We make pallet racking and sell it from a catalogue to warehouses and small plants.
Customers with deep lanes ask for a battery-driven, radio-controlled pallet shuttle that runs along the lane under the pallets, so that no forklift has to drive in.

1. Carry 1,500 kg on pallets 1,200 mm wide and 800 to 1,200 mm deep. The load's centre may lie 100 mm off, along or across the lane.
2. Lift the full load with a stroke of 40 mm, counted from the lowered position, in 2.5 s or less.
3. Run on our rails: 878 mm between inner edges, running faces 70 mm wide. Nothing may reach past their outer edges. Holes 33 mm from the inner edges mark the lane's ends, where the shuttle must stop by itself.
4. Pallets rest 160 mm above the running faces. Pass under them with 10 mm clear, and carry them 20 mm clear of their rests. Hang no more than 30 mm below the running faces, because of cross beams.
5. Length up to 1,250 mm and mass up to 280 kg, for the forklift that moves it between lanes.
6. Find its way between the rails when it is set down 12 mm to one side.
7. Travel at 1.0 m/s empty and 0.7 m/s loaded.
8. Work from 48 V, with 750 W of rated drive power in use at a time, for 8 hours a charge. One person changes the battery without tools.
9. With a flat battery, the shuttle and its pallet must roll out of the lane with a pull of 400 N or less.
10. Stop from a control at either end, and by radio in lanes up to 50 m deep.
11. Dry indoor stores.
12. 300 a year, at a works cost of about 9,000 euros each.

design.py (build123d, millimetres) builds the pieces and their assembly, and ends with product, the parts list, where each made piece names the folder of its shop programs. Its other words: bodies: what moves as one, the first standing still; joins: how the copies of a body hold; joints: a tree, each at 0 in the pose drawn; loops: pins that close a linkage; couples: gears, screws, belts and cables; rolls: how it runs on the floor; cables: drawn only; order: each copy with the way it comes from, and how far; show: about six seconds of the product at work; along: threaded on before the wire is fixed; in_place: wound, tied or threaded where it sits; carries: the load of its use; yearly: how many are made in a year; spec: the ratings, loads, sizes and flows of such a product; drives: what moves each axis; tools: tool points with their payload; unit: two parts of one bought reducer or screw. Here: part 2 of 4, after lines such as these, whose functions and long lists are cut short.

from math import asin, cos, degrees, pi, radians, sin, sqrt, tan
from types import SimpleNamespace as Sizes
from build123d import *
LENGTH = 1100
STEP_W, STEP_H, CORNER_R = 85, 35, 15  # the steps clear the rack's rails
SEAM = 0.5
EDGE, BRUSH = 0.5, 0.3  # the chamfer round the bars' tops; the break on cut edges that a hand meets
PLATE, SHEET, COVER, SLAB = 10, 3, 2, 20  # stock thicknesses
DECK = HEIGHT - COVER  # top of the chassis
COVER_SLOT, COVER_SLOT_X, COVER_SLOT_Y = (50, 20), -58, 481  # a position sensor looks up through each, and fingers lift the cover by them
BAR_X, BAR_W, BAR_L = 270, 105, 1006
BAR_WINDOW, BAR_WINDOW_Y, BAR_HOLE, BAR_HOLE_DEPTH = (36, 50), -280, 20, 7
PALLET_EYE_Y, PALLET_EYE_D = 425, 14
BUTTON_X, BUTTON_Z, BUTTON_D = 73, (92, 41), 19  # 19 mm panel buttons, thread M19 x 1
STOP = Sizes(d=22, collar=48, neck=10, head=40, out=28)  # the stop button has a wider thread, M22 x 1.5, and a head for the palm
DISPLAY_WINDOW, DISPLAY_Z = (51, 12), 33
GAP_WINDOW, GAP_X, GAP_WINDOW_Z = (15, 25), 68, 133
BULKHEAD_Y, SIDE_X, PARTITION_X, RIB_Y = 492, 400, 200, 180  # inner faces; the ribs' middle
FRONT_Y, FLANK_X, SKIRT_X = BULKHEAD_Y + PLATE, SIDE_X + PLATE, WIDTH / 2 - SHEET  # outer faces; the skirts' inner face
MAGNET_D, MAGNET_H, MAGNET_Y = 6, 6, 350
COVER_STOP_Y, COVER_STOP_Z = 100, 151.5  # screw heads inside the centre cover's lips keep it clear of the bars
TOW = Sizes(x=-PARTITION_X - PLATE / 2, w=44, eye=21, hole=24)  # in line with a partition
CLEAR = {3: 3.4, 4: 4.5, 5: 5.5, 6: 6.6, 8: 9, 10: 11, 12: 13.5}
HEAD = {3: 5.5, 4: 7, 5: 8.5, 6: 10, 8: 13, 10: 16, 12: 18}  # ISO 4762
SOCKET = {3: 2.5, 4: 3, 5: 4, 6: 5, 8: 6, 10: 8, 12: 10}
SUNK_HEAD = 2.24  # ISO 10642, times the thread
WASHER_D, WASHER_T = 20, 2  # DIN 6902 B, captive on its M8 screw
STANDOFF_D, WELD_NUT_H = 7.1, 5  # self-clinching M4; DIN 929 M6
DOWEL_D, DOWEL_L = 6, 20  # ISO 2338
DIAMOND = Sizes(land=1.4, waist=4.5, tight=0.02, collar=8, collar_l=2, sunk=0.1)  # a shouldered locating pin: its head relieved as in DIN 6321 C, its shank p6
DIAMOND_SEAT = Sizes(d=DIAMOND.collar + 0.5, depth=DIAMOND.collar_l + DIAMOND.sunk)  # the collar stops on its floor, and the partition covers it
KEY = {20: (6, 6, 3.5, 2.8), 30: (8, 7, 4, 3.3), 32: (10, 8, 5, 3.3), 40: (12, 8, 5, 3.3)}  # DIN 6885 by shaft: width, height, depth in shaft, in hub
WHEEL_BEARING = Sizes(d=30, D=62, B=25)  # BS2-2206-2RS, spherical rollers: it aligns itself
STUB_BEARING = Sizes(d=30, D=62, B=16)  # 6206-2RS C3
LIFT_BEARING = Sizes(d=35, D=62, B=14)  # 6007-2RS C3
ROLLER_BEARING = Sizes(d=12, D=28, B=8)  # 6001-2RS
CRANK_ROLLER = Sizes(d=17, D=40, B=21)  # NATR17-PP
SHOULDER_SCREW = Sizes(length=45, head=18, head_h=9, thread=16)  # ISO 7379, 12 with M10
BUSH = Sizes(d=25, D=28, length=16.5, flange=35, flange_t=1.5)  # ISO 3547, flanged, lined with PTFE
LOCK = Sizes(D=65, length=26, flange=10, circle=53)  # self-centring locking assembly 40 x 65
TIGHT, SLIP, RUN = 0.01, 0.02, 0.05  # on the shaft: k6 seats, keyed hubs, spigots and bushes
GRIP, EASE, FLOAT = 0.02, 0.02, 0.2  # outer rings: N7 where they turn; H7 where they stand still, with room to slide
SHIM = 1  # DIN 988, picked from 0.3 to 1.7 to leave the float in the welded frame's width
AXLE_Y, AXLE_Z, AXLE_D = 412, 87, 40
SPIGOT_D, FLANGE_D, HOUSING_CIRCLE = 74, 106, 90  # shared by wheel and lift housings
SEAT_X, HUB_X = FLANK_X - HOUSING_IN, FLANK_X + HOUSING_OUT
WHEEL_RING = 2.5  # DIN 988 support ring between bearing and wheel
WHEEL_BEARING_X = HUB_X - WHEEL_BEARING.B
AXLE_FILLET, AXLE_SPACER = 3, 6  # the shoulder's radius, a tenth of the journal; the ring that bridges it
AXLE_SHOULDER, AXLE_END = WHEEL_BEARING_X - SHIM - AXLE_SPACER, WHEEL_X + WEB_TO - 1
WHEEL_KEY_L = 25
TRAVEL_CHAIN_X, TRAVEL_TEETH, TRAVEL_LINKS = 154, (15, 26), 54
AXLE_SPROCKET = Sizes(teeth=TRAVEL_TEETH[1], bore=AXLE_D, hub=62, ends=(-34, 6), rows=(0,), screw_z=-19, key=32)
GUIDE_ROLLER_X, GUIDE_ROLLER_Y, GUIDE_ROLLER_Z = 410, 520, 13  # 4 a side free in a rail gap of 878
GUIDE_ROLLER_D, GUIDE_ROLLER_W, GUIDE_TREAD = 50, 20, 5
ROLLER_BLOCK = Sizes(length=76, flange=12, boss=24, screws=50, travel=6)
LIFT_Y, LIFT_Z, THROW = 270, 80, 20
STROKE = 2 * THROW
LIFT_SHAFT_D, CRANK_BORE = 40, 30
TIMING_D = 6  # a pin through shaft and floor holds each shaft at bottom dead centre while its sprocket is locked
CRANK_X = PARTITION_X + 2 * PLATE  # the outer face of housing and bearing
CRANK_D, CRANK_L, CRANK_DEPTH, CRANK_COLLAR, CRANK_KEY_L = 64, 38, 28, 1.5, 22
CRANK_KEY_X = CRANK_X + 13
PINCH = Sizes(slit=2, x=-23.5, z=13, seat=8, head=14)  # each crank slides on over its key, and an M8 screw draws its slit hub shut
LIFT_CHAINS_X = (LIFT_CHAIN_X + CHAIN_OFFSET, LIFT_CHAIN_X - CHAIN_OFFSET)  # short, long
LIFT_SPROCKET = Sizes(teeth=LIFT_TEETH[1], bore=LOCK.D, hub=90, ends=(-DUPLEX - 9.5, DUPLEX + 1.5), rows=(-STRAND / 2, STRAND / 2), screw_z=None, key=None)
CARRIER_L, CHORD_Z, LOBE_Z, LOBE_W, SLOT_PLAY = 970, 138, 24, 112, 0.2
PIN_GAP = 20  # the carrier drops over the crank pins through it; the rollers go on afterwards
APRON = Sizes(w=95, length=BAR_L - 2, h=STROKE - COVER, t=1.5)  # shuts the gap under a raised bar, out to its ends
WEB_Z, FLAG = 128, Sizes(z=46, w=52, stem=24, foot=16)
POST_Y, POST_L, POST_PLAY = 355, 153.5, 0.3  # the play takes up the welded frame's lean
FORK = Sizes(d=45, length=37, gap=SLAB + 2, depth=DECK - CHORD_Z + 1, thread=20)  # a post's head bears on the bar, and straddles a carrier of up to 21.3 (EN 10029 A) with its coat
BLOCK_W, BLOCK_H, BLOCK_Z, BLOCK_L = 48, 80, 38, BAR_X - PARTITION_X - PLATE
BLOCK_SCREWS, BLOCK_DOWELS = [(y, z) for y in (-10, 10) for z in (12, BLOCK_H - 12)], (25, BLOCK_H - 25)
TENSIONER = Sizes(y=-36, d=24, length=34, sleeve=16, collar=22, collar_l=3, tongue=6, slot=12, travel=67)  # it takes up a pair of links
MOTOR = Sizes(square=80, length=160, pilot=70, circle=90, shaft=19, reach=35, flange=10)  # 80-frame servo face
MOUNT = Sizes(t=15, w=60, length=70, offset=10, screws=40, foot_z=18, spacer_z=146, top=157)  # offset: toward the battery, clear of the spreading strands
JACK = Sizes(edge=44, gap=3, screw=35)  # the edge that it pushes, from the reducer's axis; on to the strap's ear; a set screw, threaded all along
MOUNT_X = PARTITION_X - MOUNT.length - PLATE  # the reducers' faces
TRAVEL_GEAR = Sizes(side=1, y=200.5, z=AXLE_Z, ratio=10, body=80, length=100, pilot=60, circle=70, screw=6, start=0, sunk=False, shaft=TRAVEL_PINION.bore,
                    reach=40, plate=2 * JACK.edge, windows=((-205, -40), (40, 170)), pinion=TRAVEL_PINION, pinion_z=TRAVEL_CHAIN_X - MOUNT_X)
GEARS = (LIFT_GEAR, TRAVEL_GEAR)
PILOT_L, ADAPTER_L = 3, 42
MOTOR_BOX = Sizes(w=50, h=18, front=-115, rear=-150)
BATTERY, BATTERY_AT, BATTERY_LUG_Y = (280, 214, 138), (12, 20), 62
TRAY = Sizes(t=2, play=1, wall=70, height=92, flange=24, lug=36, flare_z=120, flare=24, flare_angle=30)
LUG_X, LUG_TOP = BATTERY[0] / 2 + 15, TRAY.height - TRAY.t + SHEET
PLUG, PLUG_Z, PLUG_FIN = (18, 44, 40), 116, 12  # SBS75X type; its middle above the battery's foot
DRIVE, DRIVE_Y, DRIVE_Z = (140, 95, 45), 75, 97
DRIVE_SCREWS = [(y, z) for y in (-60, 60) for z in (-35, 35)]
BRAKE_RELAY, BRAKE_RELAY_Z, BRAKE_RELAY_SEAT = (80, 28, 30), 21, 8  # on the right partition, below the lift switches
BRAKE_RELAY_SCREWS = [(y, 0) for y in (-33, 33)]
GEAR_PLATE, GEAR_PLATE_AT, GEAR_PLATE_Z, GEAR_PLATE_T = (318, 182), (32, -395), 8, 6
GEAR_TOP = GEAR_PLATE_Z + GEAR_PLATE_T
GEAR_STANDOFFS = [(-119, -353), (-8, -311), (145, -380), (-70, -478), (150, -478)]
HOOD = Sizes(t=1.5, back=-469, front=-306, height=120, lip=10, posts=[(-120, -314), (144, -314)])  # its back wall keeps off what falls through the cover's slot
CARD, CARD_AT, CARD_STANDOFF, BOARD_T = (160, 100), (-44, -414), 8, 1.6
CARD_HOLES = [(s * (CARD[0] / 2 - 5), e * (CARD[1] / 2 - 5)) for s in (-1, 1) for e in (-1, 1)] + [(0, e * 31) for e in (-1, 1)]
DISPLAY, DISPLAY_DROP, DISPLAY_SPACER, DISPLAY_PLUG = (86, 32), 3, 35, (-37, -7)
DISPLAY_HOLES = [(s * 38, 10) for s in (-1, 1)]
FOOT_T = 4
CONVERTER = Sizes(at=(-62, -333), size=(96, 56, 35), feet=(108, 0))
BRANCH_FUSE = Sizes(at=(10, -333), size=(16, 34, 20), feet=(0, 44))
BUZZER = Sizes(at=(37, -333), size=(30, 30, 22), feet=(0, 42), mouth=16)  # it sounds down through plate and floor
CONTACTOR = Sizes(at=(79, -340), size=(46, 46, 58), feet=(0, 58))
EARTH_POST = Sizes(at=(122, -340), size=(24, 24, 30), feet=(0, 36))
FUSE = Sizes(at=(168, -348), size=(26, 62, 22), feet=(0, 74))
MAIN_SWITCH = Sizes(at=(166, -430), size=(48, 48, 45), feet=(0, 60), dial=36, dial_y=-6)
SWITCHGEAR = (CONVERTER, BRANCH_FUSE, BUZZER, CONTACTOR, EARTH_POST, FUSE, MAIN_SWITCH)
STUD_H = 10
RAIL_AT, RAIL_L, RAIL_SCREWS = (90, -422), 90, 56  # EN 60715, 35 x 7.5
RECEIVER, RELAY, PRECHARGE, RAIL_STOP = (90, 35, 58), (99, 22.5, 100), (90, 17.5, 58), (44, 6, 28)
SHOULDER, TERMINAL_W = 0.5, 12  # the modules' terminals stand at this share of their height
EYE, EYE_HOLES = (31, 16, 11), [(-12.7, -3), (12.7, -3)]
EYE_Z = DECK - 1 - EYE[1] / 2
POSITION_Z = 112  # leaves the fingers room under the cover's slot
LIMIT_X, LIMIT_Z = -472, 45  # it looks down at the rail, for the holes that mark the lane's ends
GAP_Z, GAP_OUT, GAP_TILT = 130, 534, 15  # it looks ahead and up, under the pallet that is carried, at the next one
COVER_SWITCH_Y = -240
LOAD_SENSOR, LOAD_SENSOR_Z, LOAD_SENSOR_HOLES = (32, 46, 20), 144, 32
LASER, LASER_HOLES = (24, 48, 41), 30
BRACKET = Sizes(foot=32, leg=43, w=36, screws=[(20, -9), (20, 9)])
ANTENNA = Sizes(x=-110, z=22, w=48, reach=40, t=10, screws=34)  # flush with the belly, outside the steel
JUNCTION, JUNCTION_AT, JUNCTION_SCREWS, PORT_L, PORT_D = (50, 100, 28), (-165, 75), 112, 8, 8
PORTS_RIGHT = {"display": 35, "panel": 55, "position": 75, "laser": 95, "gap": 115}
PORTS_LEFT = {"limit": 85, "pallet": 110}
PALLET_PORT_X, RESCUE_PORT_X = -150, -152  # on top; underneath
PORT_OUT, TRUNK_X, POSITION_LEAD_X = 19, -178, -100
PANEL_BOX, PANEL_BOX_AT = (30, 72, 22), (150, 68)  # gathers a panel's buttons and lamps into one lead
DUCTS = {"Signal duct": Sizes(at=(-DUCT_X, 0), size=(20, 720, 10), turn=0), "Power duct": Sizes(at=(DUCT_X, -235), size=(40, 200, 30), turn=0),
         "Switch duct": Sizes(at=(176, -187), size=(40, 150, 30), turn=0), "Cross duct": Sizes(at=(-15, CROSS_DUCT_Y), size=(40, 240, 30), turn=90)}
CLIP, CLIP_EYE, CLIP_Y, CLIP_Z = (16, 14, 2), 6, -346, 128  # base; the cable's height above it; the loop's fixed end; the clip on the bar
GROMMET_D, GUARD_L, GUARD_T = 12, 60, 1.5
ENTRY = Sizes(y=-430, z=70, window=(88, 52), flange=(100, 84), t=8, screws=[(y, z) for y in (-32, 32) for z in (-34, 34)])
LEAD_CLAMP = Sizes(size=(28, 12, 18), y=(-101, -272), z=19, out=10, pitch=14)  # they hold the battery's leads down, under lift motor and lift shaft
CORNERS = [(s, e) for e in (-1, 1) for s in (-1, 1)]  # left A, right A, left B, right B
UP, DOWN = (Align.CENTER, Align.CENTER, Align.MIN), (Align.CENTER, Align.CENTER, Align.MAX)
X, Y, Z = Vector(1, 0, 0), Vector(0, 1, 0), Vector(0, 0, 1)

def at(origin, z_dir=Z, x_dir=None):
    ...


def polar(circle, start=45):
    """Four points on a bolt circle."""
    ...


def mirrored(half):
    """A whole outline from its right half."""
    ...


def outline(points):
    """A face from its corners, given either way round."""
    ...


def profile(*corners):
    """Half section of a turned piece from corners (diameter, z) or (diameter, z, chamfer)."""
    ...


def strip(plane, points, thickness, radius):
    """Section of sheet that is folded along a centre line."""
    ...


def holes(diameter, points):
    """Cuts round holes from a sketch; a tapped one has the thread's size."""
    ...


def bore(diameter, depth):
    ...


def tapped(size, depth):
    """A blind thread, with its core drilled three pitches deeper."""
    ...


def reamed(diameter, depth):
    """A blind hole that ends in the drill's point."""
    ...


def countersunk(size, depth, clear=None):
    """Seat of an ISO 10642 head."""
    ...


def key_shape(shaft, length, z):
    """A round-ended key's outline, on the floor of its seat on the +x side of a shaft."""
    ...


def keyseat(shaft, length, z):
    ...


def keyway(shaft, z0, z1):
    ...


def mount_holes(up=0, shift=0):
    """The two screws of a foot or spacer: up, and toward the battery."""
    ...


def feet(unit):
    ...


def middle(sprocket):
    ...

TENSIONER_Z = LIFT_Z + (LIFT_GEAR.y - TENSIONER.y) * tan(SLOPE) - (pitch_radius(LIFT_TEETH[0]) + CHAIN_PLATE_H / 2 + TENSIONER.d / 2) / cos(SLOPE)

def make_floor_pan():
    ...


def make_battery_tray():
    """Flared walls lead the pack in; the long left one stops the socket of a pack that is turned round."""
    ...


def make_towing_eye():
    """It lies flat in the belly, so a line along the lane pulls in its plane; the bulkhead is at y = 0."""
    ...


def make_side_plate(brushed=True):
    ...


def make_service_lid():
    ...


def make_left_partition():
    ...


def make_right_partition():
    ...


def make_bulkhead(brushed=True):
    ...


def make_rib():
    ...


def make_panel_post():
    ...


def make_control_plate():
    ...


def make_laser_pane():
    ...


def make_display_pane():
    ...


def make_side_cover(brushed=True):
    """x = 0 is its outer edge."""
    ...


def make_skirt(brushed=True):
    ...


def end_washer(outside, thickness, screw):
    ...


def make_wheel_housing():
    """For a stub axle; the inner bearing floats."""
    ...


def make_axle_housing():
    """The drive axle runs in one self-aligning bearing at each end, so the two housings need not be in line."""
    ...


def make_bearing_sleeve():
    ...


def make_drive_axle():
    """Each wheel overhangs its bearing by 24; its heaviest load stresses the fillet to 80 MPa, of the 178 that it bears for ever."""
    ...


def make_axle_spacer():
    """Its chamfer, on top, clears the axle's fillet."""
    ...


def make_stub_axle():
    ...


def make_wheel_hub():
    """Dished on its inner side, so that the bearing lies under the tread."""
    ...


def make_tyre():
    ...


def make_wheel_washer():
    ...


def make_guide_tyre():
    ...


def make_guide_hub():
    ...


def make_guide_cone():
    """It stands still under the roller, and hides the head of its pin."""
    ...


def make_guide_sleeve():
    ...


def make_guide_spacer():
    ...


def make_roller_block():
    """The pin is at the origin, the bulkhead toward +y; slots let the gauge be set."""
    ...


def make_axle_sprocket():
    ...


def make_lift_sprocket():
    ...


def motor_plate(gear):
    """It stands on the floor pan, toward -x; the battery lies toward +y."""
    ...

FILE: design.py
def make_travel_motor_plate():
    return motor_plate(TRAVEL_GEAR)


def mount_block():
    with Locations((0, MOUNT.offset)):
        Box(MOUNT.t, MOUNT.w, MOUNT.length, align=UP)


def make_mount_foot():
    """It is screwed to the motor plate, and slides on the partition."""
    with BuildPart() as foot:
        mount_block()
        with Locations(*[at((x, y, z), way) for x, y in mount_holes() for z, way in ((0, -Z), (MOUNT.length, Z))]):
            tapped(8, 16)
    return foot.part


def make_mount_spacer():
    """It stays on the partition, and the motor plate slides on it."""
    with BuildPart() as spacer:
        mount_block()
        with Locations(*[(x, y, MOUNT.length) for x, y in mount_holes()]):
            bore(CLEAR[8], MOUNT.length)
    return spacer.part


EAR_Y = -JACK.edge - JACK.gap - PLATE  # the ear's outer face


def make_jack_strap():
    """It clamps the motor plate, which lies on z = 0, to the spacer; its ear holds the jack screw."""
    with BuildPart() as strap:
        end = MOUNT.offset + MOUNT.w / 2
        with BuildSketch(Plane.YZ):
            outline([(EAR_Y, -PLATE), (end, -PLATE), (end, 0), (EAR_Y + PLATE, 0), (EAR_Y + PLATE, PLATE), (EAR_Y, PLATE)])
        extrude(amount=MOUNT.t / 2, both=True)
        with Locations(*mount_holes()):
            bore(CLEAR[8], PLATE)
        with Locations(at((0, EAR_Y, PLATE / 2), -Y)):
            bore(6, PLATE)
    return strap.part


# ================================================================ lift
def make_lift_housing():
    with BuildPart() as housing:
        b, seat, spigot = LIFT_BEARING, LIFT_BEARING.D + EASE, SPIGOT_D - RUN
        revolve(profile((b.D - 6, -PLATE), (spigot, -PLATE, 1), (spigot, 0), (FLANGE_D, 0, 0.5), (FLANGE_D, PLATE, 1),
                        (seat, PLATE, 0.5), (seat, PLATE - b.B), (b.D - 6, PLATE - b.B)))
        with Locations(*[(x, y, PLATE) for x, y in polar(HOUSING_CIRCLE)]):
            bore(CLEAR[8], PLATE)
    return housing.part


LIFT_SHOULDER, LIFT_SHAFT_END = CRANK_X - LIFT_BEARING.B - SHIM, CRANK_X + CRANK_DEPTH - 1


def make_lift_shaft():
    with BuildPart() as shaft:
        seat, crank, step = LIFT_BEARING.d + TIGHT, CRANK_BORE - SLIP, CRANK_X - 0.5
        half = [(LIFT_SHAFT_D, LIFT_SHOULDER, 0.5), (seat, LIFT_SHOULDER), (seat, step, 0.5), (crank, step), (crank, LIFT_SHAFT_END, 1), (0, LIFT_SHAFT_END)]
        revolve(profile(*[(d, -z, *edge) for d, z, *edge in half[::-1]], *half))
        for s in (-1, 1):
            keyseat(CRANK_BORE, CRANK_KEY_L, s * CRANK_KEY_X)
            with Locations(at((0, 0, s * LIFT_SHAFT_END), Z * s)):
                tapped(8, 17)
        with Locations(at((LIFT_SHAFT_D / 2, 0, 0), X)):
            bore(TIMING_D, LIFT_SHAFT_D)
    return shaft.part


CRANK_PIN_END = CRANK_L + CRANK_COLLAR + CRANK_ROLLER.B - 0.5
CRANK_RELIEF = (38, 4)  # run-out for broach and grinding wheel
CRANK_SEAT_L = CRANK_DEPTH - CRANK_RELIEF[1]


def crank_blank():
    return profile((CRANK_BORE, 0, 0.5), (42, 0), (42, 2), (CRANK_D, 2, 1), (CRANK_D, CRANK_L), (0, CRANK_L), (0, CRANK_DEPTH),
                   (CRANK_RELIEF[0], CRANK_DEPTH), (CRANK_RELIEF[0], CRANK_SEAT_L), (CRANK_BORE, CRANK_SEAT_L))


def pinch_notch():
    """Room for the pinch screw's head, open to the outside: across, and along the crank."""
    with BuildSketch() as notch:
        with Locations((PINCH.x - PINCH.head, PINCH.z)):
            SlotCenterToCenter(2 * PINCH.head, PINCH.head)
    return notch.sketch


def make_crank():
    """Pin and keyway lie on +x; opposite them a cross cut frees the two jaws of the slit hub."""
    with BuildPart() as crank:
        revolve(crank_blank())
        keyway(CRANK_BORE, 0, CRANK_SEAT_L)
        with Locations((THROW, 0, CRANK_L)):
            Cylinder(CRANK_ROLLER.d / 2 + 2, CRANK_COLLAR, align=UP)
            Cylinder(CRANK_ROLLER.d / 2, CRANK_PIN_END - CRANK_L, align=UP)
        with Locations((0, 0, CRANK_L)):
            countersunk(8, CRANK_L - CRANK_DEPTH)
            Cone(SUNK_HEAD * 4, SUNK_HEAD * 4 + CRANK_COLLAR, CRANK_COLLAR, align=UP, mode=Mode.SUBTRACT)  # the countersink runs on into the collar
        chamfer(crank.edges().group_by(Axis.Z)[-1], 0.5)
        with Locations((THROW, 0, CRANK_PIN_END)):
            tapped(6, 13)
        extrude(Plane.XZ.offset(-PINCH.seat) * pinch_notch(), -CRANK_D, mode=Mode.SUBTRACT)
        with Locations(at((PINCH.x, PINCH.seat, PINCH.z), Y)):
            bore(CLEAR[8], PINCH.seat)
            bore(8, CRANK_D)
        with Locations((1 - CRANK_BORE / 2, 0, 0)):
            Box(CRANK_D, PINCH.slit, CRANK_L, align=(Align.MAX, Align.CENTER, Align.MIN), mode=Mode.SUBTRACT)
        with Locations((0, 0, CRANK_SEAT_L)):
            Box(CRANK_D, CRANK_D, PINCH.slit, align=(Align.MAX, Align.CENTER, Align.MIN), mode=Mode.SUBTRACT)
    return crank.part


def make_roller_washer():
    return end_washer(26, 5, 6)


SLOT_Z = LIFT_Z - THROW - SLOT_PLAY / 2


def roller_slots(stock=0):
    with BuildSketch() as slots:
        with Locations(*[(e * LIFT_Y, SLOT_Z) for e in (-1, 1)]):
            SlotCenterToCenter(STROKE + 2, CRANK_ROLLER.D + SLOT_PLAY - 2 * stock)
    return slots.sketch


def carrier_side(stock=0):
    """A level slot at each lift shaft, centred a throw below its axis when the bar is down, takes a crank's roller. The flag covers one switch when the bar is down, and its foot the other when it is up."""
    with BuildSketch() as side:
        end, near, far, flag, stem = CARRIER_L / 2, LIFT_Y - LOBE_W / 2, LIFT_Y + LOBE_W / 2, FLAG.w / 2, FLAG.stem - FLAG.w / 2
        chord = mirrored([(near - 22, WEB_Z), (near, LIFT_Z - THROW), (near, LOBE_Z), (far, LOBE_Z), (far, CHORD_Z), (end, CHORD_Z), (end, DECK)])
        outline([*chord, (-flag, WEB_Z), (-flag, FLAG.z), (flag, FLAG.z), (flag, FLAG.z + FLAG.foot), (stem, FLAG.z + FLAG.foot), (stem, WEB_Z)])
        fillet(side.vertices().filter_by(lambda v: v.Y < CHORD_Z + 1 and abs(v.X) < POST_Y), 6)
        add(roller_slots(stock), mode=Mode.SUBTRACT)
        with Locations(*[(e * LIFT_Y, SLOT_Z) for e in (-1, 1)]):
            Rectangle(PIN_GAP, SLOT_Z, align=(Align.CENTER, Align.MAX), mode=Mode.SUBTRACT)
        with Locations((BAR_WINDOW_Y, DECK)):
            RectangleRounded(LOAD_SENSOR[1] + 12, 2 * (DECK - LOAD_SENSOR_Z), 4, mode=Mode.SUBTRACT)
    return side.sketch


def make_bar_carrier():
    with BuildPart() as carrier:
        extrude(carrier_side(), SLAB)
        with Locations(*[at((e * POST_Y, DECK, SLAB / 2), Y) for e in (-1, 1)]):
            bore(CLEAR[12], DECK - CHORD_Z)
        with Locations(*[at((BAR_WINDOW_Y + e * LOAD_SENSOR_HOLES / 2, LOAD_SENSOR_Z, SLAB / 2), Y) for e in (-1, 1)]):
            tapped(4, 9)
    return carrier.part


def make_lifting_bar(brushed=True):
    with BuildPart() as bar:
        with BuildSketch():
            RectangleRounded(BAR_W, BAR_L, 2)
            with Locations((0, BAR_WINDOW_Y)):
                RectangleRounded(*BAR_WINDOW, 2, mode=Mode.SUBTRACT)
        extrude(amount=PLATE)
        with Locations(*[(0, e * POST_Y, PLATE) for e in (-1, 1)]):
            bore(CLEAR[12], PLATE)
            bore(BAR_HOLE, BAR_HOLE_DEPTH)
        chamfer(bar.faces().sort_by(Axis.Z)[-1].edges(), EDGE)
        if brushed:
            chamfer(bar.faces().sort_by(Axis.Z)[0].outer_wire().edges(), BRUSH)
    return bar.part


def make_bar_apron():
    """One of two halves, which meet at the bar's ends."""
    with BuildPart() as apron:
        x, y = (APRON.w - APRON.t) / 2, (APRON.length - APRON.t) / 2
        extrude(strip(Plane.XY, [(SEAM, -y), (x, -y), (x, y), (SEAM, y)], APRON.t, APRON.t), -APRON.h)
    return apron.part


def post_blank():
    shank = BUSH.d - POST_PLAY
    return profile((0, -POST_L), (shank, -POST_L, 1), (shank, -FORK.length, 1), (FORK.d, -FORK.length, 0.5), (FORK.d, 0, 0.5), (0, 0))


def make_guide_post():
    """The fork's turned face, drawn against the bar, sets it square and takes the bar's tipping moment; the carrier keeps it from turning."""
    with BuildPart() as post:
        revolve(post_blank())
        with BuildSketch(Plane.XZ) as gap:
            outline(mirrored([(FORK.gap / 2, -FORK.depth), (FORK.gap / 2, -0.5), (FORK.gap / 2 + 0.5, 0)]))
        extrude(amount=FORK.d, both=True, mode=Mode.SUBTRACT)
        with Locations((0, 0, -FORK.depth)):
            tapped(12, FORK.thread)
    return post.part


def make_guide_block():
    """The post is at the origin, the partition toward -x."""
    with BuildPart() as block:
        with BuildSketch():
            Rectangle(BLOCK_L, BLOCK_W, align=(Align.MAX, Align.CENTER))
            Circle(BLOCK_W / 2)
            holes(BUSH.D, [(0, 0)])
        extrude(amount=BLOCK_H)
        with Locations(*[at((-BLOCK_L, y, z), -X) for y, z in BLOCK_SCREWS]):
            tapped(8, 18)
        with Locations(*[at((-BLOCK_L, 0, z), -X) for z in BLOCK_DOWELS]):
            reamed(DOWEL_D, DOWEL_L - PLATE + 2)
        with Locations(at((-BLOCK_L, 0, BLOCK_DOWELS[1]), -X)):
            bore(DIAMOND_SEAT.d, DIAMOND_SEAT.depth)
    return block.part


# ================================================================ made electrics
def gear_plate_screws():
    return [(u.at[0] + x, u.at[1] + y) for u in SWITCHGEAR for x, y in feet(u)]


RAIL_HOLES = [(RAIL_AT[0], RAIL_AT[1] + e * RAIL_SCREWS / 2) for e in (-1, 1)]
CARD_STANDOFFS = [(CARD_AT[0] + x, CARD_AT[1] + y) for x, y in CARD_HOLES]


def make_electrical_plate():
    with BuildPart() as plate:
        own = lambda points: [(x - GEAR_PLATE_AT[0], y - GEAR_PLATE_AT[1]) for x, y in points]
        with BuildSketch():
            RectangleRounded(*GEAR_PLATE, 5)
            holes(CLEAR[4], own(GEAR_STANDOFFS))
            holes(3, own(CARD_STANDOFFS))
            holes(BUZZER.mouth, own([BUZZER.at]))
            holes(4, own(gear_plate_screws() + RAIL_HOLES + HOOD.posts))
        extrude(amount=GEAR_PLATE_T)
    return plate.part


def make_hood():
    """Roof over card and terminals; its back wall stands on the electrical plate, whose middle is the origin. The main switch's dial fills the hole."""
    with BuildPart() as hood:
        (x0, y0), t, top = GEAR_PLATE_AT, HOOD.t / 2, HOOD.height + HOOD.t
        back, front = HOOD.back - y0 + t, HOOD.front - y0 - t
        extrude(strip(Plane.YZ, [(back, 0), (back, top - t), (front, top - t), (front, top - HOOD.lip)], HOOD.t, HOOD.t), GEAR_PLATE[0] / 2, both=True)
        with Locations(*[(x - x0, y - y0, top) for x, y in HOOD.posts]):
            bore(CLEAR[4], HOOD.t)
        with Locations((MAIN_SWITCH.at[0] - x0, MAIN_SWITCH.at[1] + MAIN_SWITCH.dial_y - y0, top)):
            bore(MAIN_SWITCH.dial + 2, HOOD.t)
    return hood.part


GAP_EYE = at((0, 0, GAP_OUT - FRONT_Y), -X, -Y) * Rot(0, 0, GAP_TILT)  # on its bracket


def make_sensor_bracket():
    """Its foot runs along +x on the bulkhead; the gap sensor lies against x = 0."""
    with BuildPart() as bracket:
        t = SHEET / 2
        extrude(strip(Plane.XZ, [(t, BRACKET.leg), (t, t), (BRACKET.foot, t)], SHEET, SHEET), BRACKET.w / 2, both=True)
        with BuildSketch():
            with Locations(*BRACKET.screws):
                SlotCenterToCenter(4, CLEAR[4])
        extrude(amount=SHEET, mode=Mode.SUBTRACT)
        with Locations(*[GAP_EYE * Pos(x, y) for x, y in EYE_HOLES]):
            bore(3, SHEET)
    return bracket.part


def board(size, screws):
    with BuildPart() as card:
        with BuildSketch():
            Rectangle(*size)
            holes(3.2, screws)
        extrude(amount=BOARD_T)
    return card.part


def make_control_card():
    return board(CARD, CARD_HOLES)


def make_display_board():
    return board(DISPLAY, DISPLAY_HOLES)


# ================================================================ bought: fasteners and bearings
def socket(size, z, depth):
    with BuildSketch(Plane.XY.offset(z)) as hexagon:
        RegularPolygon(size / 2, 6, major_radius=False)
    extrude(hexagon.sketch, -depth, mode=Mode.SUBTRACT)


def hexagon(flats, z, height):
    with BuildSketch(Plane.XY.offset(z)) as shape:
        RegularPolygon(flats / 2, 6, major_radius=False)
    extrude(shape.sketch, height)


def make_cap_screw(size, length, head=None):
    with BuildPart() as screw:
        head = head or size
        revolve(profile((0, -length), (size, -length, size / 12), (size, 0), (HEAD[size], 0), (HEAD[size], head, size / 12), (0, head)))
        socket(SOCKET[size], head, 0.55 * head)
    return screw.part


def make_washer_screw(length):
    """M8 with its captive washer, which bears at z = 0."""
    with BuildPart() as screw:
        add(Pos(0, 0, WASHER_T) * make_cap_screw(8, length))
        Cylinder(WASHER_D / 2, WASHER_T, align=UP)
    return screw.part


def make_shoulder_screw():
    """The shoulder points to +z."""
    with BuildPart() as screw:
        s, seat = SHOULDER_SCREW, ROLLER_BEARING.d - SLIP
        revolve(profile((0, -s.head_h), (s.head, -s.head_h, 0.5), (s.head, 0), (seat, 0), (seat, s.length, 0.3), (10, s.length), (10, s.length + s.thread, 1), (0, s.length + s.thread)))
        socket(6, 5 - s.head_h, 5)
    return screw.part


def make_thumb_screw():
    with BuildPart() as screw:
        revolve(profile((0, -12), (6, -12, 0.5), (6, 0), (11, 0), (11, 46), (24, 46, 1), (24, 57, 1), (0, 57)))
    return screw.part


def make_sunk_screw(size, length):
    with BuildPart() as screw:
        revolve(profile((0, -length), (size, -length, size / 10), (size, -0.62 * size), (SUNK_HEAD * size, 0), (0, 0)))
        socket(SOCKET[size] * 0.8, 0, 0.44 * size)
    return screw.part


def make_button_screw(size, length):
    with BuildPart() as screw:
        dome = [(size * d, size * z) for d, z in ((1.9, 0), (1.9, 0.08), (1.72, 0.22), (1.32, 0.42), (0.76, 0.55), (0, 0.55))]
        revolve(profile((0, -length), (size, -length, 0.12 * size), (size, 0), *dome))
        socket(0.6 * size, 0.55 * size, 0.36 * size)
    return screw.part


def make_set_screw(length=6):
    with BuildPart() as screw:
        revolve(profile((0, -length), (6, -length, 0.6), (6, 0), (0, 0)))
        socket(3, 0, 2.3)
    return screw.part


def make_nut(size, flats, height, collar=0):
    with BuildPart() as nut:
        hexagon(flats, 0, height)
        Cylinder(flats / 2 - 0.5, height + collar, align=UP)
        Hole(size / 2)
    return nut.part


def make_tube(inside, outside, length):
    with BuildPart() as tube:
        Cylinder(outside / 2, length, align=UP)
        if inside:
            Hole(inside / 2)
    return tube.part


def make_key(shaft, length):
    """Its origin is on the shaft's axis."""
    with BuildPart() as key:
        extrude(key_shape(shaft, length, 0), KEY[shaft][1])
    return key.part


def make_hex_spacer(length, size=3):
    with BuildPart() as spacer:
        hexagon(HEAD[size], 0, length)
        Cylinder(size / 2, 6, align=DOWN)
        with Locations((0, 0, length)):
            bore(size, min(length - 2, 10))
    return spacer.part


def make_dowel():
    with BuildPart() as pin:
        revolve(profile((0, 0), (DOWEL_D, 0, 0.6), (DOWEL_D, DOWEL_L, 0.6), (0, DOWEL_L)))
    return pin.part


def make_diamond_pin():
    """Its head stands on z = 0, with its lands toward y: it clocks a guide block about the round dowel, and lets their distance be 0.04 off."""
    with BuildPart() as pin:
        head, shank, shoulder = DOWEL_D - SLIP, DOWEL_D + DIAMOND.tight, PLATE + DIAMOND.collar_l
        revolve(profile((0, 0), (head, 0, 0.6), (head, PLATE), (DIAMOND.collar, PLATE), (DIAMOND.collar, shoulder), (shank, shoulder), (shank, DOWEL_L, 0.6), (0, DOWEL_L)))
        with BuildSketch():
            Circle(DOWEL_D)
            Polygon(*mirrored([(DIAMOND.land / 2, -DOWEL_D / 2), (DIAMOND.waist / 2, 0), (DIAMOND.land / 2, DOWEL_D / 2)]), align=None, mode=Mode.SUBTRACT)
        extrude(amount=PLATE, mode=Mode.SUBTRACT)
    return pin.part


def make_guide_bush():
    """Its flange stands on z = 0."""
    with BuildPart() as bush:
        b, end = BUSH, BUSH.flange_t - BUSH.length
        revolve(profile((b.d, end, 0.3), (b.D, end, 0.6), (b.D, 0), (b.flange, 0), (b.flange, b.flange_t), (b.d, b.flange_t, 1)))
    return bush.part


def make_sprocket_lock():
    """Six screws draw its cones together, which grip shaft and sprocket at any angle; its flange lies on the sprocket's hub."""
    with BuildPart() as lock:
        hub = LIFT_SPROCKET.ends[0]
        face = hub - LOCK.flange
        revolve(profile((LIFT_SHAFT_D, face, 0.5), (LOCK.D + 2, face, 0.5), (LOCK.D + 2, hub), (LOCK.D, hub), (LOCK.D, hub + LOCK.length, 0.5), (LIFT_SHAFT_D, hub + LOCK.length, 0.5)))
        with BuildSketch(Plane.XY.offset(face)):
            with PolarLocations(LOCK.circle / 2, 6):
                Circle(HEAD[6] / 2)
                RegularPolygon(SOCKET[6] / 2, 6, major_radius=False, mode=Mode.SUBTRACT)
        extrude(amount=-6)
    return lock.part


def raceway(b, play=0):
    """Corners of the inner ring's outside, upward."""
    land, floor = b.d + 0.32 * (b.D - b.d) + 2 * play, b.d + 0.2 * (b.D - b.d) + 2 * play
    return [(land, b.B / 4 + play), (floor, b.B / 4 + play), (floor, 0.75 * b.B - play), (land, 0.75 * b.B - play)]


def make_inner_ring(b):
    with BuildPart() as inner:
        race = raceway(b)
        revolve(profile((b.d, 0), (race[0][0], 0), *race, (race[0][0], b.B), (b.d, b.B)))
    return inner.part


def make_outer_ring(b):
    """With its seals, and its balls or rollers, which run in the inner ring's raceway."""
    with BuildPart() as outer:
        race, land = raceway(b, RUN), b.D - 0.28 * (b.D - b.d)
        revolve(profile((race[0][0], 0.3), (land, 0.3), (land, 0), (b.D, 0), (b.D, b.B), (land, b.B), (land, b.B - 0.3), (race[0][0], b.B - 0.3), *race[::-1]))
    return outer.part


def make_roller_core():
    """Inner ring and side washers of the needle roller."""
    with BuildPart() as core:
        b = CRANK_ROLLER
        revolve(profile((b.d, 0), (32, 0), (32, 2), (23, 2), (23, b.B - 2), (32, b.B - 2), (32, b.B), (b.d, b.B)))
    return core.part


def make_roller_ring():
    with BuildPart() as tread_ring:
        b = CRANK_ROLLER
        revolve(profile((23.1, 2.1), (32.4, 2.1), (32.4, 0.5), (b.D, 0.5, 0.5), (b.D, b.B - 0.5, 0.5), (32.4, b.B - 0.5), (32.4, b.B - 2.1), (23.1, b.B - 2.1)))
    return tread_ring.part

# ================================================================ bought: gearmotors
def make_motor_case():
    """Servo motor with brake and encoder; its face is z = 0."""
    with BuildPart() as case:
        m = MOTOR
        with BuildSketch():
            RectangleRounded(m.square, m.square, 5)
            holes(CLEAR[6], polar(m.circle))
        extrude(amount=-m.flange)
        with BuildSketch(Plane.XY.offset(-m.flange)):
            Rectangle(m.square, m.square)
            with Locations(*[(s * m.square / 2, e * m.square / 2) for s, e in CORNERS]):
                RectangleRounded(30, 30, 6, mode=Mode.SUBTRACT)
        extrude(amount=m.flange - m.length)
        Cylinder(m.pilot / 2, PILOT_L, align=UP)
        with Locations((0, m.square / 2, MOTOR_BOX.rear)):
            Box(MOTOR_BOX.w, MOTOR_BOX.h, MOTOR_BOX.front - MOTOR_BOX.rear, align=(Align.CENTER, Align.MIN, Align.MIN))
        revolve(profile((0, PILOT_L), (m.shaft + 0.1, PILOT_L), (m.shaft + 0.1, -14.9), (41, -14.9), (41, -85.1), (0, -85.1)), mode=Mode.SUBTRACT)
    return case.part


def make_motor_rotor():
    with BuildPart() as rotor:
        m = MOTOR
        revolve(profile((0, m.reach), (m.shaft, m.reach, 1), (m.shaft, -15), (40, -15), (40, -85), (0, -85)))
        extrude(key_shape(20, 22, 21), KEY[20][1] - 0.5)
    return rotor.part


def make_reducer_case(gear):
    """Planetary reducer; its output face is z = 0."""
    with BuildPart() as case:
        back = ADAPTER_L - gear.length
        revolve(profile((0, PILOT_L), (gear.pilot - RUN, PILOT_L, 0.5), (gear.pilot - RUN, 0), (gear.body, 0, 1), (gear.body, back), (0, back)))
        with BuildSketch(Plane.XY.offset(back)):
            RectangleRounded(MOTOR.square, MOTOR.square, 5)
        extrude(amount=-ADAPTER_L)
        revolve(profile((0, PILOT_L), (gear.shaft + 0.1, PILOT_L), (gear.shaft + 0.1, -24.9), (49, -24.9), (49, -40.1), (20.1, -40.1), (20.1, back + 0.1),
                        (41, back + 0.1), (41, 5.9 - gear.length), (30, 5.9 - gear.length), (30, PILOT_L + 1 - gear.length), (MOTOR.pilot + RUN, PILOT_L + 1 - gear.length),
                        (MOTOR.pilot + RUN, -gear.length), (0, -gear.length)), mode=Mode.SUBTRACT)
        with Locations(*polar(gear.circle, gear.start)):
            bore(gear.screw, 2 * gear.screw + 2)
        with Locations(*[at((x, y, -gear.length), -Z) for x, y in polar(MOTOR.circle)]):
            bore(6, 14)
    return case.part


def make_reducer_input(gear):
    """Sun shaft, with the hub that takes the motor's shaft and key."""
    with BuildPart() as sun:
        back, mouth = ADAPTER_L - gear.length, 6 - gear.length
        revolve(profile((0, -30), (20, -30), (20, back), (40, back), (40, mouth), (MOTOR.shaft, mouth, 0.5), (MOTOR.shaft, back - 6), (0, back - 6)))
        keyway(20, mouth, back - 6)
    return sun.part


def make_reducer_output(gear):
    with BuildPart() as output:
        revolve(profile((0, gear.reach), (gear.shaft, gear.reach, 1), (gear.shaft, -25), (48, -25), (48, -40), (20.1, -40), (20.1, -29.9), (0, -29.9)))
        keyseat(gear.shaft, gear.pinion.key, gear.pinion_z + middle(gear.pinion))
    return output.part


# ================================================================ bought: electrics
def make_battery():
    with BuildPart() as pack:
        length, width, height = BATTERY
        Box(*BATTERY, align=UP)
        fillet(pack.edges(), 4)
        with Locations(*[(s * (length / 2 + 12), s * BATTERY_LUG_Y, TRAY.height - TRAY.t) for s in (-1, 1)]):
            Box(24, TRAY.lug, SHEET, align=UP)
        with Locations(*[(s * LUG_X, s * BATTERY_LUG_Y, LUG_TOP) for s in (-1, 1)]):
            bore(CLEAR[6], SHEET)
        with Locations(((length + PLUG[0]) / 2, PLUG[1] / 2, PLUG_Z)):  # its socket
            Box(*PLUG)
        with Locations(((length + PLUG[0]) / 2, 8, PLUG_Z)):
            Box(PLUG[0] - 6, 16, PLUG[2] - 6, mode=Mode.SUBTRACT)
        with Locations((0, 0, height)):  # a handle across a well
            Box(130, 70, 24, align=DOWN, mode=Mode.SUBTRACT)
            Box(130, 18, 8)
    return pack.part


def make_battery_plug():
    with BuildPart() as plug:
        Box(*PLUG, align=(Align.CENTER, Align.MAX, Align.CENTER))
        Box(PLUG[0] - 6 + RUN, 15, PLUG[2] - 6 + RUN, align=(Align.CENTER, Align.MIN, Align.CENTER))  # tight, for its contact springs
        with Locations((0, -PLUG[1], PLUG[2] / 2)):  # the fingers pull on this fin
            Box(PLUG[0], 6, PLUG_FIN, align=(Align.CENTER, Align.MIN, Align.MIN))
    return plug.part


MOTOR_PORTS = (-15, 0, 15)  # power, brake, encoder
DRIVE_PORTS = {"plus": -45, "minus": -25, "bus": 10}


def make_servo_drive():
    """Its cooling face is z = 0; motor plugs on top, supply and bus on its lower edge."""
    with BuildPart() as drive:
        Box(*DRIVE, align=UP)
        with Locations(*[(0, y - 15, DRIVE[2]) for y in MOTOR_PORTS]):
            Box(28, 11, PORT_L, align=UP)
        with Locations(*[(x, -DRIVE[1] / 2, DRIVE[2] / 2) for x in DRIVE_PORTS.values()]):
            Box(14, PORT_L, 14, align=(Align.CENTER, Align.MAX, Align.CENTER))
        with Locations(*[(x, 25, DRIVE[2]) for x in range(-56, 57, 14)]):
            Box(6, 36, 5, align=DOWN, mode=Mode.SUBTRACT)
        with Locations(*[at((x, y, 0), -Z) for x, y in DRIVE_SCREWS]):
            bore(4, 9)
    return drive.part


BRAKE_PORTS = {"release": -18, "lift drive": 0, "travel drive": 18}


def make_brake_relay():
    """Plugs for the drives and the rescue sockets on its face, and for a brake at each end."""
    with BuildPart() as relay:
        length, _, depth = BRAKE_RELAY
        Box(*BRAKE_RELAY, align=UP)
        with Locations(*[(x, 0, depth) for x in BRAKE_PORTS.values()], *[at((e * length / 2, 0, depth / 2), X * e) for e in (-1, 1)]):
            Box(11, 11, PORT_L, align=UP)
        with Locations(*[(x, y, depth) for x, y in BRAKE_RELAY_SCREWS]):
            bore(CLEAR[4], depth)
            bore(8, depth - BRAKE_RELAY_SEAT)
    return relay.part


def switchgear(unit, studs=(), round_body=False):
    """A case on two feet, with its terminals on top."""
    with BuildPart() as case:
        w, d, h = unit.size
        if round_body:
            Cylinder(w / 2, h, align=UP)
        else:
            with BuildSketch():
                RectangleRounded(w, d, 3)
            extrude(amount=h)
        with BuildSketch():
            SlotCenterToCenter(max(unit.feet), 12, rotation=90 * bool(unit.feet[1]))
            holes(CLEAR[4], feet(unit))
        extrude(amount=FOOT_T)
        for x, y in studs:
            with Locations((x, y, h)):
                Cylinder(4, STUD_H, align=UP)
    return case.part


CONVERTER.studs = [(36, -8), (36, 12), (-10, 0)]  # 48 V plus, minus; 24 V plug
BRANCH_FUSE.studs = [(0, -9), (0, 9)]
BUZZER.studs = [(0, 0)]
CONTACTOR.studs = [(0, -13), (0, 13), (-14, 0)]  # in, out; plug for coil and mirror contact
EARTH_POST.studs = [(0, 0)]
FUSE.studs = [(0, 18), (0, -18)]
MAIN_SWITCH.studs = [(16, 16), (-16, 16)]


def make_main_switch():
    """A long shaft brings its dial up through the hood."""
    with BuildPart() as switch:
        add(switchgear(MAIN_SWITCH, MAIN_SWITCH.studs))
        with Locations((0, MAIN_SWITCH.dial_y, HOOD.height)):
            Cylinder(5, HOOD.height - MAIN_SWITCH.size[2], align=DOWN)
            Cylinder(MAIN_SWITCH.dial / 2, 8)
            Box(MAIN_SWITCH.dial - 4, 8, 20, align=UP)
    return switch.part


def make_din_rail():
    with BuildPart() as rail:
        with BuildSketch(Plane.XZ):
            outline(mirrored([(13.5, 0), (13.5, 6.5), (17.5, 6.5), (17.5, 7.5), (12.5, 7.5), (12.5, 1)]))
        extrude(amount=RAIL_L / 2, both=True)
        with Locations(*[(0, e * RAIL_SCREWS / 2, 1) for e in (-1, 1)]):
            bore(CLEAR[4], 1)
    return rail.part


def make_rail_module(size, terminals=True):
    """A case that snaps on the rail; z = 0 is the rail's top."""
    with BuildPart() as module:
        Box(*size, align=UP)
        with BuildSketch(Plane.XZ):
            for s in (-1, 1):
                outline([(s * x, z) for x, z in ((17.5, 0), (17.5, -1), (16.9, -1), (17.7, -4), (19, -4), (19, 0))])
        extrude(amount=size[1] / 2, both=True)
        if terminals:
            with Locations(*[(s * size[0] / 2, 0, SHOULDER * size[2]) for s in (-1, 1)]):
                Box(size[0] - 45, size[1], size[2], align=UP, mode=Mode.SUBTRACT)
            with Locations(*[(s * (size[0] - TERMINAL_W) / 2, 0, SHOULDER * size[2]) for s in (-1, 1)]):
                Box(TERMINAL_W, size[1] - 2, PORT_L, align=UP)
    return module.part


def make_photo_eye(lenses=(-3.5, 3.5)):
    """It looks along +y; the cover switch has the same case."""
    with BuildPart() as eye:
        with BuildSketch():
            RectangleRounded(EYE[0], EYE[1], 1)
            holes(3.2, EYE_HOLES)
        extrude(amount=EYE[2])
        with Locations(*[at((x, EYE[1] / 2, EYE[2] / 2), Y) for x in lenses]):
            bore(6, 0.5)
    return eye.part


def make_load_sensor():
    """It looks up through the bar's window, and across the pallet's fork pocket at its deck."""
    with BuildPart() as sensor:
        with BuildSketch():
            RectangleRounded(*LOAD_SENSOR[:2], 2)
        extrude(amount=LOAD_SENSOR[2])
        with Locations(*[(0, e * LOAD_SENSOR_HOLES / 2, LOAD_SENSOR[2]) for e in (-1, 1)]):
            bore(CLEAR[4], LOAD_SENSOR[2])
            bore(8, LOAD_SENSOR[2] - 6)
        with Locations(*[(s * 7, 0, LOAD_SENSOR[2]) for s in (-1, 1)]):  # lenses
            bore(10, 0.5)
    return sensor.part


def make_laser():
    with BuildPart() as laser:
        with BuildSketch():
            RectangleRounded(*LASER[:2], 3)
        extrude(amount=LASER[2])
        with Locations(*[(0, y, LASER[2]) for y in (-7, 7)]):
            bore(12, 1)
        with Locations(*[at((0, e * LASER_HOLES / 2, 0), -Z) for e in (-1, 1)]):
            bore(4, 9)
    return laser.part


SWITCH_L, SWITCH_GAP = 70, 2


def make_lift_switch():
    with BuildPart() as switch:
        revolve(profile((0, 0), (12, 0, 0.5), (12, 6 - SWITCH_L), (9, 6 - SWITCH_L), (9, -SWITCH_L), (0, -SWITCH_L)))
    return switch.part


BUTTON_L, LAMP_L, LAMP_NUT_H = 36, 20, 6.5


def make_button():
    """Flush metal button; its lens ring lies in the groove."""
    with BuildPart() as button:
        revolve(profile((0, -BUTTON_L), (17, -BUTTON_L), (17, -18), (BUTTON_D, -18), (BUTTON_D, 0), (22, 0), (22, 2, 1), (18, 2), (18, 0.5), (11, 0.5), (11, 2), (0, 2)))
    return button.part


def make_stop_button():
    """Its collar lies on the control plate; the head stands on its neck."""
    with BuildPart() as stop:
        revolve(profile((0, -BUTTON_L), (17, -BUTTON_L), (17, -18), (STOP.d, -18), (STOP.d, 0), (STOP.collar, 0), (STOP.collar, 2, 0.5), (26, 2), (26, STOP.neck), (0, STOP.neck)))
    return stop.part


def make_stop_head():
    with BuildPart() as head:
        revolve(profile((0, STOP.neck), (STOP.head, STOP.neck, 1), (STOP.head, STOP.out, 4), (0, STOP.out)))
    return head.part


def make_lamp():
    with BuildPart() as lamp:
        revolve(profile((0, -LAMP_L), (6, -LAMP_L), (6, -12), (8, -12), (8, 0), (11, 0), (11, 1), (8, 2.2), (4, 3), (0, 3)))
    return lamp.part


def make_antenna():
    """Flat antenna on an angled foot; its socket, at the origin, passes the bulkhead."""
    with BuildPart() as antenna:
        a, belly = ANTENNA, SEAM - ANTENNA.z
        with Locations((0, belly)):
            Box(a.w, 8 - belly, FOOT_T, align=(Align.CENTER, Align.MIN, Align.MIN))
            Box(a.w, a.t, a.reach, align=(Align.CENTER, Align.MIN, Align.MIN))
        Cylinder(4, PLATE, align=DOWN)
        with Locations(*[(s * a.screws / 2, 0, FOOT_T) for s in (-1, 1)]):
            bore(CLEAR[4], FOOT_T)
    return antenna.part


def make_panel_box():
    with BuildPart() as box:
        with BuildSketch():
            RectangleRounded(*PANEL_BOX[:2], 3)
        extrude(amount=-PANEL_BOX[2])
    return box.part


def make_junction_box():
    """Takes the plugs of one end and hands them to one trunk cable through the bulkhead."""
    with BuildPart() as box:
        w, h, d = JUNCTION
        Box(w, h, d, align=UP)
        with BuildSketch():
            SlotCenterToCenter(JUNCTION_SCREWS, 12, rotation=90)
            holes(CLEAR[4], [(0, e * JUNCTION_SCREWS / 2) for e in (-1, 1)])
        extrude(amount=FOOT_T)
        with Locations((TRUNK_X - JUNCTION_AT[0], 0)):
            Cylinder(9, PLATE + PORT_L, align=DOWN)
        ports = [at((s * w / 2, z - JUNCTION_AT[1], PORT_OUT), X * s) for s, side in ((1, PORTS_RIGHT), (-1, PORTS_LEFT)) for z in side.values()]
        with Locations(*ports, at((PALLET_PORT_X - JUNCTION_AT[0], h / 2, PORT_OUT), Y)):
            Cylinder(PORT_D / 2, PORT_L, align=UP)
        with Locations(at((RESCUE_PORT_X - JUNCTION_AT[0], -h / 2, PORT_OUT), -Y)):  # M12 socket: 24 V from outside, on one pin for each brake
            Cylinder(6, PORT_L, align=UP)
    return box.part


def make_duct(name):
    with BuildPart() as duct:
        width, length, height = DUCTS[name].size
        Box(width, length, height, align=UP)
        with Locations((0, 0, 1.5)):
            Box(width - 3, length, height, align=UP, mode=Mode.SUBTRACT)
        with Locations((0, 0, 6)), GridLocations(0, 40, 1, length // 40):
            Box(width, 8, height, align=UP, mode=Mode.SUBTRACT)
    return duct.part


def make_cable_clip():
    """The cable runs along x."""
    with BuildPart() as clip:
        Box(CLIP[1], CLIP[0], CLIP[2], align=UP)
        Box(6, 7, CLIP_EYE, align=UP)
        with Locations(at((0, 0, CLIP_EYE), X)):
            Cylinder(3.5, 6)
            Cylinder(2, 6, mode=Mode.SUBTRACT)
    return clip.part


def make_lead_clamp():
    """The leads run along y; the screw between them draws its halves together."""
    with BuildPart() as clamp:
        Box(*LEAD_CLAMP.size, align=UP)
        with Locations(*[at((s * LEAD_CLAMP.pitch / 2, 0, LEAD_CLAMP.out), Y) for s in (-1, 1)]):
            Hole(3.5)
        Hole(CLEAR[4] / 2)
    return clamp.part


def make_cable_entry(side, leads):
    """A split frame with a rubber insert for each lead; its collar lines the window."""
    with BuildPart() as entry:
        with BuildSketch():
            RectangleRounded(*ENTRY.flange, 5)
            holes(CLEAR[4], ENTRY.screws)
        extrude(amount=ENTRY.t)
        with BuildSketch():
            RectangleRounded(ENTRY.window[0] - 1, ENTRY.window[1] - 1, 4)
        extrude(amount=-PLATE)
        for d, y, z in leads:
            with Locations((side * (y - ENTRY.y), z - ENTRY.z)):
                Hole(d / 2)
    return entry.part


def make_grommet():
    with BuildPart() as grommet:
        waist = GROMMET_D + 0.2
        revolve(profile((4, -PLATE), (waist, -PLATE, 0.5), (waist, 0), (16, 0), (16, 2, 0.5), (4, 2)))
    return grommet.part


def make_edge_guard():
    with BuildPart() as guard:
        with BuildSketch(Plane.XZ):
            outline(mirrored([(PLATE / 2 + GUARD_T, -8), (PLATE / 2 + GUARD_T, GUARD_T)]))
            Rectangle(PLATE, 8, align=(Align.CENTER, Align.MAX), mode=Mode.SUBTRACT)
        extrude(amount=GUARD_L / 2, both=True)
    return guard.part


# ================================================================ places
def outward(side, x, y, z):
    """On a cross axis: its z points out of that side, its x up."""
    return at((side * x, y, z), X * side, Z)


def lengthwise(x):
    """For a plate that stands along the lane, from x toward +x."""
    return at((x, 0, 0), X, Y)


def on_ends(x, z, out):
    """On both ends, as seen from outside: across, up, and distance from the middle."""
    return [Rot(0, 0, turn) * at((x, -out, z), -Y, X) for turn in (0, 180)]


def on_wheels(x):
    return [outward(s, x, e * AXLE_Y, AXLE_Z) for s, e in CORNERS]


def on_cranks(x, drop=0):
    """At bottom dead centre: their x points down."""
    return [outward(s, x, e * LIFT_Y, LIFT_Z - drop) * Rot(0, 0, 180) for s, e in CORNERS]


def on_rollers(z):
    return [Pos(s * GUIDE_ROLLER_X, e * GUIDE_ROLLER_Y, z) * Rot(0, 0, 90 + 90 * e) for s, e in CORNERS]


def on_posts(z):
    return [Pos(s * BAR_X, e * POST_Y, z) * Rot(0, 0, 90 - 90 * s) for s, e in CORNERS]


def on_gear(gear, out):
    return outward(gear.side, MOUNT_X + out, gear.y, gear.z)


def around(places, points, z=0):
    return [place * Pos(x, y, z) for place in places for x, y in points]


def duct_place(name):
    return Pos(*DUCTS[name].at, SHEET) * Rot(0, 0, DUCTS[name].turn)


def set_screw_place(place, s):
    _, height, depth, _ = KEY[s.bore]
    return place * at((s.bore / 2 - depth + height + 6, 0, s.screw_z), X)


BACK = Rot(0, 180, 0)
AXLE = outward(1, 0, AXLE_Y, AXLE_Z)
LIFT_SHAFTS = on_cranks(0)[1::2]
ROLLER_X = CRANK_X + CRANK_L + CRANK_COLLAR
APRON_X = BAR_X + APRON.w / 2 - APRON.t  # inside the outer aprons
BATTERY_PLACE = Pos(*BATTERY_AT, SHEET + TRAY.t)
DRIVES = [at((SIDE_X, e * DRIVE_Y, DRIVE_Z), -X, -Y) for e in (-1, 1)]
PALLET_EYES = [at((s * FLANK_X, e * PALLET_EYE_Y, EYE_Z), X * s, Y * s) for s, e in CORNERS]
POSITION_EYES = [place * BACK for place in on_ends(COVER_SLOT_X, POSITION_Z, BULKHEAD_Y)]
LIMIT_EYES = [place * Rot(0, 0, 180) for place in on_ends(LIMIT_X, LIMIT_Z, FRONT_Y)]
COVER_SWITCH = at((PARTITION_X, COVER_SWITCH_Y, EYE_Z), -X, -Y)
BRACKETS = on_ends(GAP_X + EYE[2] / 2, GAP_Z, FRONT_Y)
GAP_EYES = [place * GAP_EYE for place in BRACKETS]
ANTENNAS = on_ends(ANTENNA.x, ANTENNA.z, FRONT_Y)
DISPLAYS = on_ends(0, DISPLAY_Z - DISPLAY_DROP, FRONT_Y + DISPLAY_SPACER)
JUNCTIONS = on_ends(*JUNCTION_AT, FRONT_Y)
LOAD_SENSORS = [Pos(s * BAR_X, BAR_WINDOW_Y, LOAD_SENSOR_Z) for s in (-1, 1)]
SKIRTS = [at((s * SKIRT_X, 0, 0), X * s, Y * s) for s in (-1, 1)]
LIDS = [at((s * FLANK_X, e * LIFT_Y, LIFT_Z), X * s, Y * s) for s, e in CORNERS]
FACES = on_ends(0, 0, LENGTH / 2)
FEET, SPACERS = ([outward(g.side, MOUNT_X, g.y, z) for g in GEARS] for z in (MOUNT.foot_z, MOUNT.spacer_z))
ENTRIES = [at((s * (PARTITION_X + PLATE), ENTRY.y, ENTRY.z), X * s, Y * s) for s in (-1, 1)]
LEAD_CLAMPS = [at((PARTITION_X, y, LEAD_CLAMP.z), -X, Z) for y in LEAD_CLAMP.y]
BRAKE_RELAY_PLACE = at((PARTITION_X + PLATE, 0, BRAKE_RELAY_Z), X, Y)
CARD_Z, RAIL_TOP, HOOD_TOP = GEAR_TOP + CARD_STANDOFF, GEAR_TOP + 7.5, GEAR_TOP + HOOD.height + HOOD.t

if __name__ == "__main__":
    cap = {size: make_cap_screw(*size) for size in ((3, 6), (3, 16), (4, 6), (4, 8), (4, 10), (4, 12), (4, 16), (4, 25), (6, 20), (8, 20), (8, 25), (8, 100))}
    sunk = {size: make_sunk_screw(*size) for size in ((4, 12), (6, 16), (8, 20), (8, 25), (10, 25))}
    side_plate, bulkhead, rib, standoff, towing_eye = make_side_plate(), make_bulkhead(), make_rib(), make_tube(4, STANDOFF_D, GEAR_PLATE_Z), make_towing_eye()
    wheel_housing, axle_housing, sleeve, stub = make_wheel_housing(), make_axle_housing(), make_bearing_sleeve(), make_stub_axle()
    wheel_hub, tyre, wheel_washer, wheel_ring, axle_spacer = make_wheel_hub(), make_tyre(), make_wheel_washer(), make_tube(WHEEL_BEARING.d + 0.1, 42, WHEEL_RING), make_axle_spacer()
    inner, outer = ({b.B: make(b) for b in (WHEEL_BEARING, STUB_BEARING, LIFT_BEARING, ROLLER_BEARING)} for make in (make_inner_ring, make_outer_ring))
    wheel_key, crank_key, washer_screw = make_key(WHEEL_BEARING.d, WHEEL_KEY_L), make_key(CRANK_BORE, CRANK_KEY_L), make_washer_screw(25)
    roller_block, guide_pin, guide_hub, guide_tyre = make_roller_block(), make_shoulder_screw(), make_guide_hub(), make_guide_tyre()
    guide_cone, guide_sleeve, guide_spacer, guide_nut = make_guide_cone(), make_guide_sleeve(), make_guide_spacer(), make_nut(10, 16, 8.4, 3)
    lift_housing, lift_shaft, lift_sprocket, lock, crank = make_lift_housing(), make_lift_shaft(), make_lift_sprocket(), make_sprocket_lock(), make_crank()
    roller_core, roller_ring, roller_washer, dowel, diamond_pin = make_roller_core(), make_roller_ring(), make_roller_washer(), make_dowel(), make_diamond_pin()
    carrier, bar, post, bush, block, bar_screw = make_bar_carrier(), make_lifting_bar(), make_guide_post(), make_guide_bush(), make_guide_block(), make_cap_screw(12, 40, BAR_HOLE_DEPTH)
    apron, motor_case, motor_rotor, set_screw, jack_screw = make_bar_apron(), make_motor_case(), make_motor_rotor(), make_set_screw(), make_set_screw(JACK.screw)
    mount_foot, mount_spacer, jack_strap, jack_nut, lead_clamp = make_mount_foot(), make_mount_spacer(), make_jack_strap(), make_nut(6, 10, 5.2), make_lead_clamp()
    panel_post, panel_box, control_plate, laser_pane, display_pane = make_panel_post(), make_panel_box(), make_control_plate(), make_laser_pane(), make_display_pane()
    button, lens, button_nut, lamp, antenna = make_button(), make_tube(11, 18, 1.3), make_nut(BUTTON_D, 22, 3.5), make_lamp(), make_antenna()
    stop_button, stop_head, stop_nut = make_stop_button(), make_stop_head(), make_nut(STOP.d, 26, 3.5)
    eye, bracket, laser, display, hex_spacer, junction = make_photo_eye(), make_sensor_bracket(), make_laser(), make_display_board(), make_hex_spacer(DISPLAY_SPACER), make_junction_box()
    load_sensor, lift_switch, switch_nut, drive, thumb_screw = make_load_sensor(), make_lift_switch(), make_nut(12, 18, 6), make_servo_drive(), make_thumb_screw()
    card_standoff, weld_nut, magnet, lamp_nut = make_hex_spacer(CARD_STANDOFF), make_nut(6, 11, WELD_NUT_H), make_tube(0, MAGNET_D, MAGNET_H), make_nut(8, 10, LAMP_NUT_H)
    axle_shim, lift_shim, cover_stop = make_tube(WHEEL_BEARING.d + 0.1, 42, SHIM), make_tube(LIFT_BEARING.d + 0.1, 45, SHIM), make_button_screw(4, 8)
    rail_stop, clip, grommet, edge_guard = make_rail_module(RAIL_STOP, terminals=False), make_cable_clip(), make_grommet(), make_edge_guard()
    lid, skirt, side_cover, cover_screw, hood_post = make_service_lid(), make_skirt(), make_side_cover(), make_button_screw(5, 12), make_hex_spacer(HOOD.height, 4)
    roller_bearings = [place for pair in zip(on_rollers(GUIDE_ROLLER_Z), on_rollers(GUIDE_ROLLER_Z + GUIDE_ROLLER_W - ROLLER_BEARING.B)) for place in pair]
    roller_screws = [place * at((s * ROLLER_BLOCK.screws / 2, GUIDE_ROLLER_Y - FRONT_Y - ROLLER_BLOCK.flange, 0), -Y) for place in on_rollers(STEP_H + SLAB / 2) for s in (-1, 1)]
    sprockets = [outward(-1, -x, e * LIFT_Y, LIFT_Z) for e, x in zip((-1, 1), LIFT_CHAINS_X)]
    pinions = [on_gear(g, g.pinion_z) for g in GEARS]
    tensioner = at((-PARTITION_X, TENSIONER.y, TENSIONER_Z), X, Z)
    assembly = Compound(children=[
        Location() * make_floor_pan(),  # Floor pan-1
        Pos(*BATTERY_AT, SHEET) * make_battery_tray(),  # Battery tray-1
        lengthwise(-PARTITION_X - PLATE) * make_left_partition(),  # Left partition-1
        lengthwise(PARTITION_X) * make_right_partition(),  # Right partition-1
        *[lengthwise(x) * side_plate for x in (-FLANK_X, SIDE_X)],  # Side plate
        *[place * bulkhead for place in on_ends(0, 0, BULKHEAD_Y)],  # Bulkhead
        *[at((s * FLANK_X, e * RIB_Y + s * PLATE / 2, 0), -Y * s, X * s) * rib for s, e in CORNERS],  # Rib
        *[Pos(s * (PARTITION_X + PLATE / 2), e * MAGNET_Y, DECK - MAGNET_H) * magnet for s, e in CORNERS],  # Magnet
        *[outward(s, PARTITION_X + PLATE, e * COVER_STOP_Y, COVER_STOP_Z) * cover_stop for s, e in CORNERS],  # Cover stop
        *[Rot(0, 0, turn) * Pos(TOW.x, -FRONT_Y) * towing_eye for turn in (0, 180)],  # Towing eye

        AXLE * make_drive_axle(),  # Drive axle-1
        AXLE * Pos(0, 0, TRAVEL_CHAIN_X) * make_axle_sprocket(),  # Axle sprocket-1
        AXLE * Pos(0, 0, TRAVEL_CHAIN_X + middle(AXLE_SPROCKET)) * make_key(AXLE_D, AXLE_SPROCKET.key),  # Axle key-1
        *[place * BACK * axle_spacer for place in on_wheels(AXLE_SHOULDER + AXLE_SPACER)[2:]],  # Axle spacer
        *[place * axle_shim for place in on_wheels(AXLE_SHOULDER + AXLE_SPACER)[2:]],  # Axle shim
        *[place * stub for place in on_wheels(SEAT_X)[:2]],  # Stub axle
        *[place * wheel_housing for place in on_wheels(FLANK_X)[:2]],  # Wheel housing
        *[place * axle_housing for place in on_wheels(FLANK_X)[2:]],  # Axle housing
        *[place * cap[8, 20] for place in around(on_wheels(FLANK_X), polar(HOUSING_CIRCLE), PLATE)],  # Wheel housing screw
        *[place * inner[WHEEL_BEARING.B] for place in on_wheels(WHEEL_BEARING_X)],  # Wheel bearing inner
        *[place * outer[WHEEL_BEARING.B] for place in on_wheels(WHEEL_BEARING_X)],  # Wheel bearing outer
        *[place * inner[STUB_BEARING.B] for place in on_wheels(SEAT_X)[:2]],  # Stub bearing inner
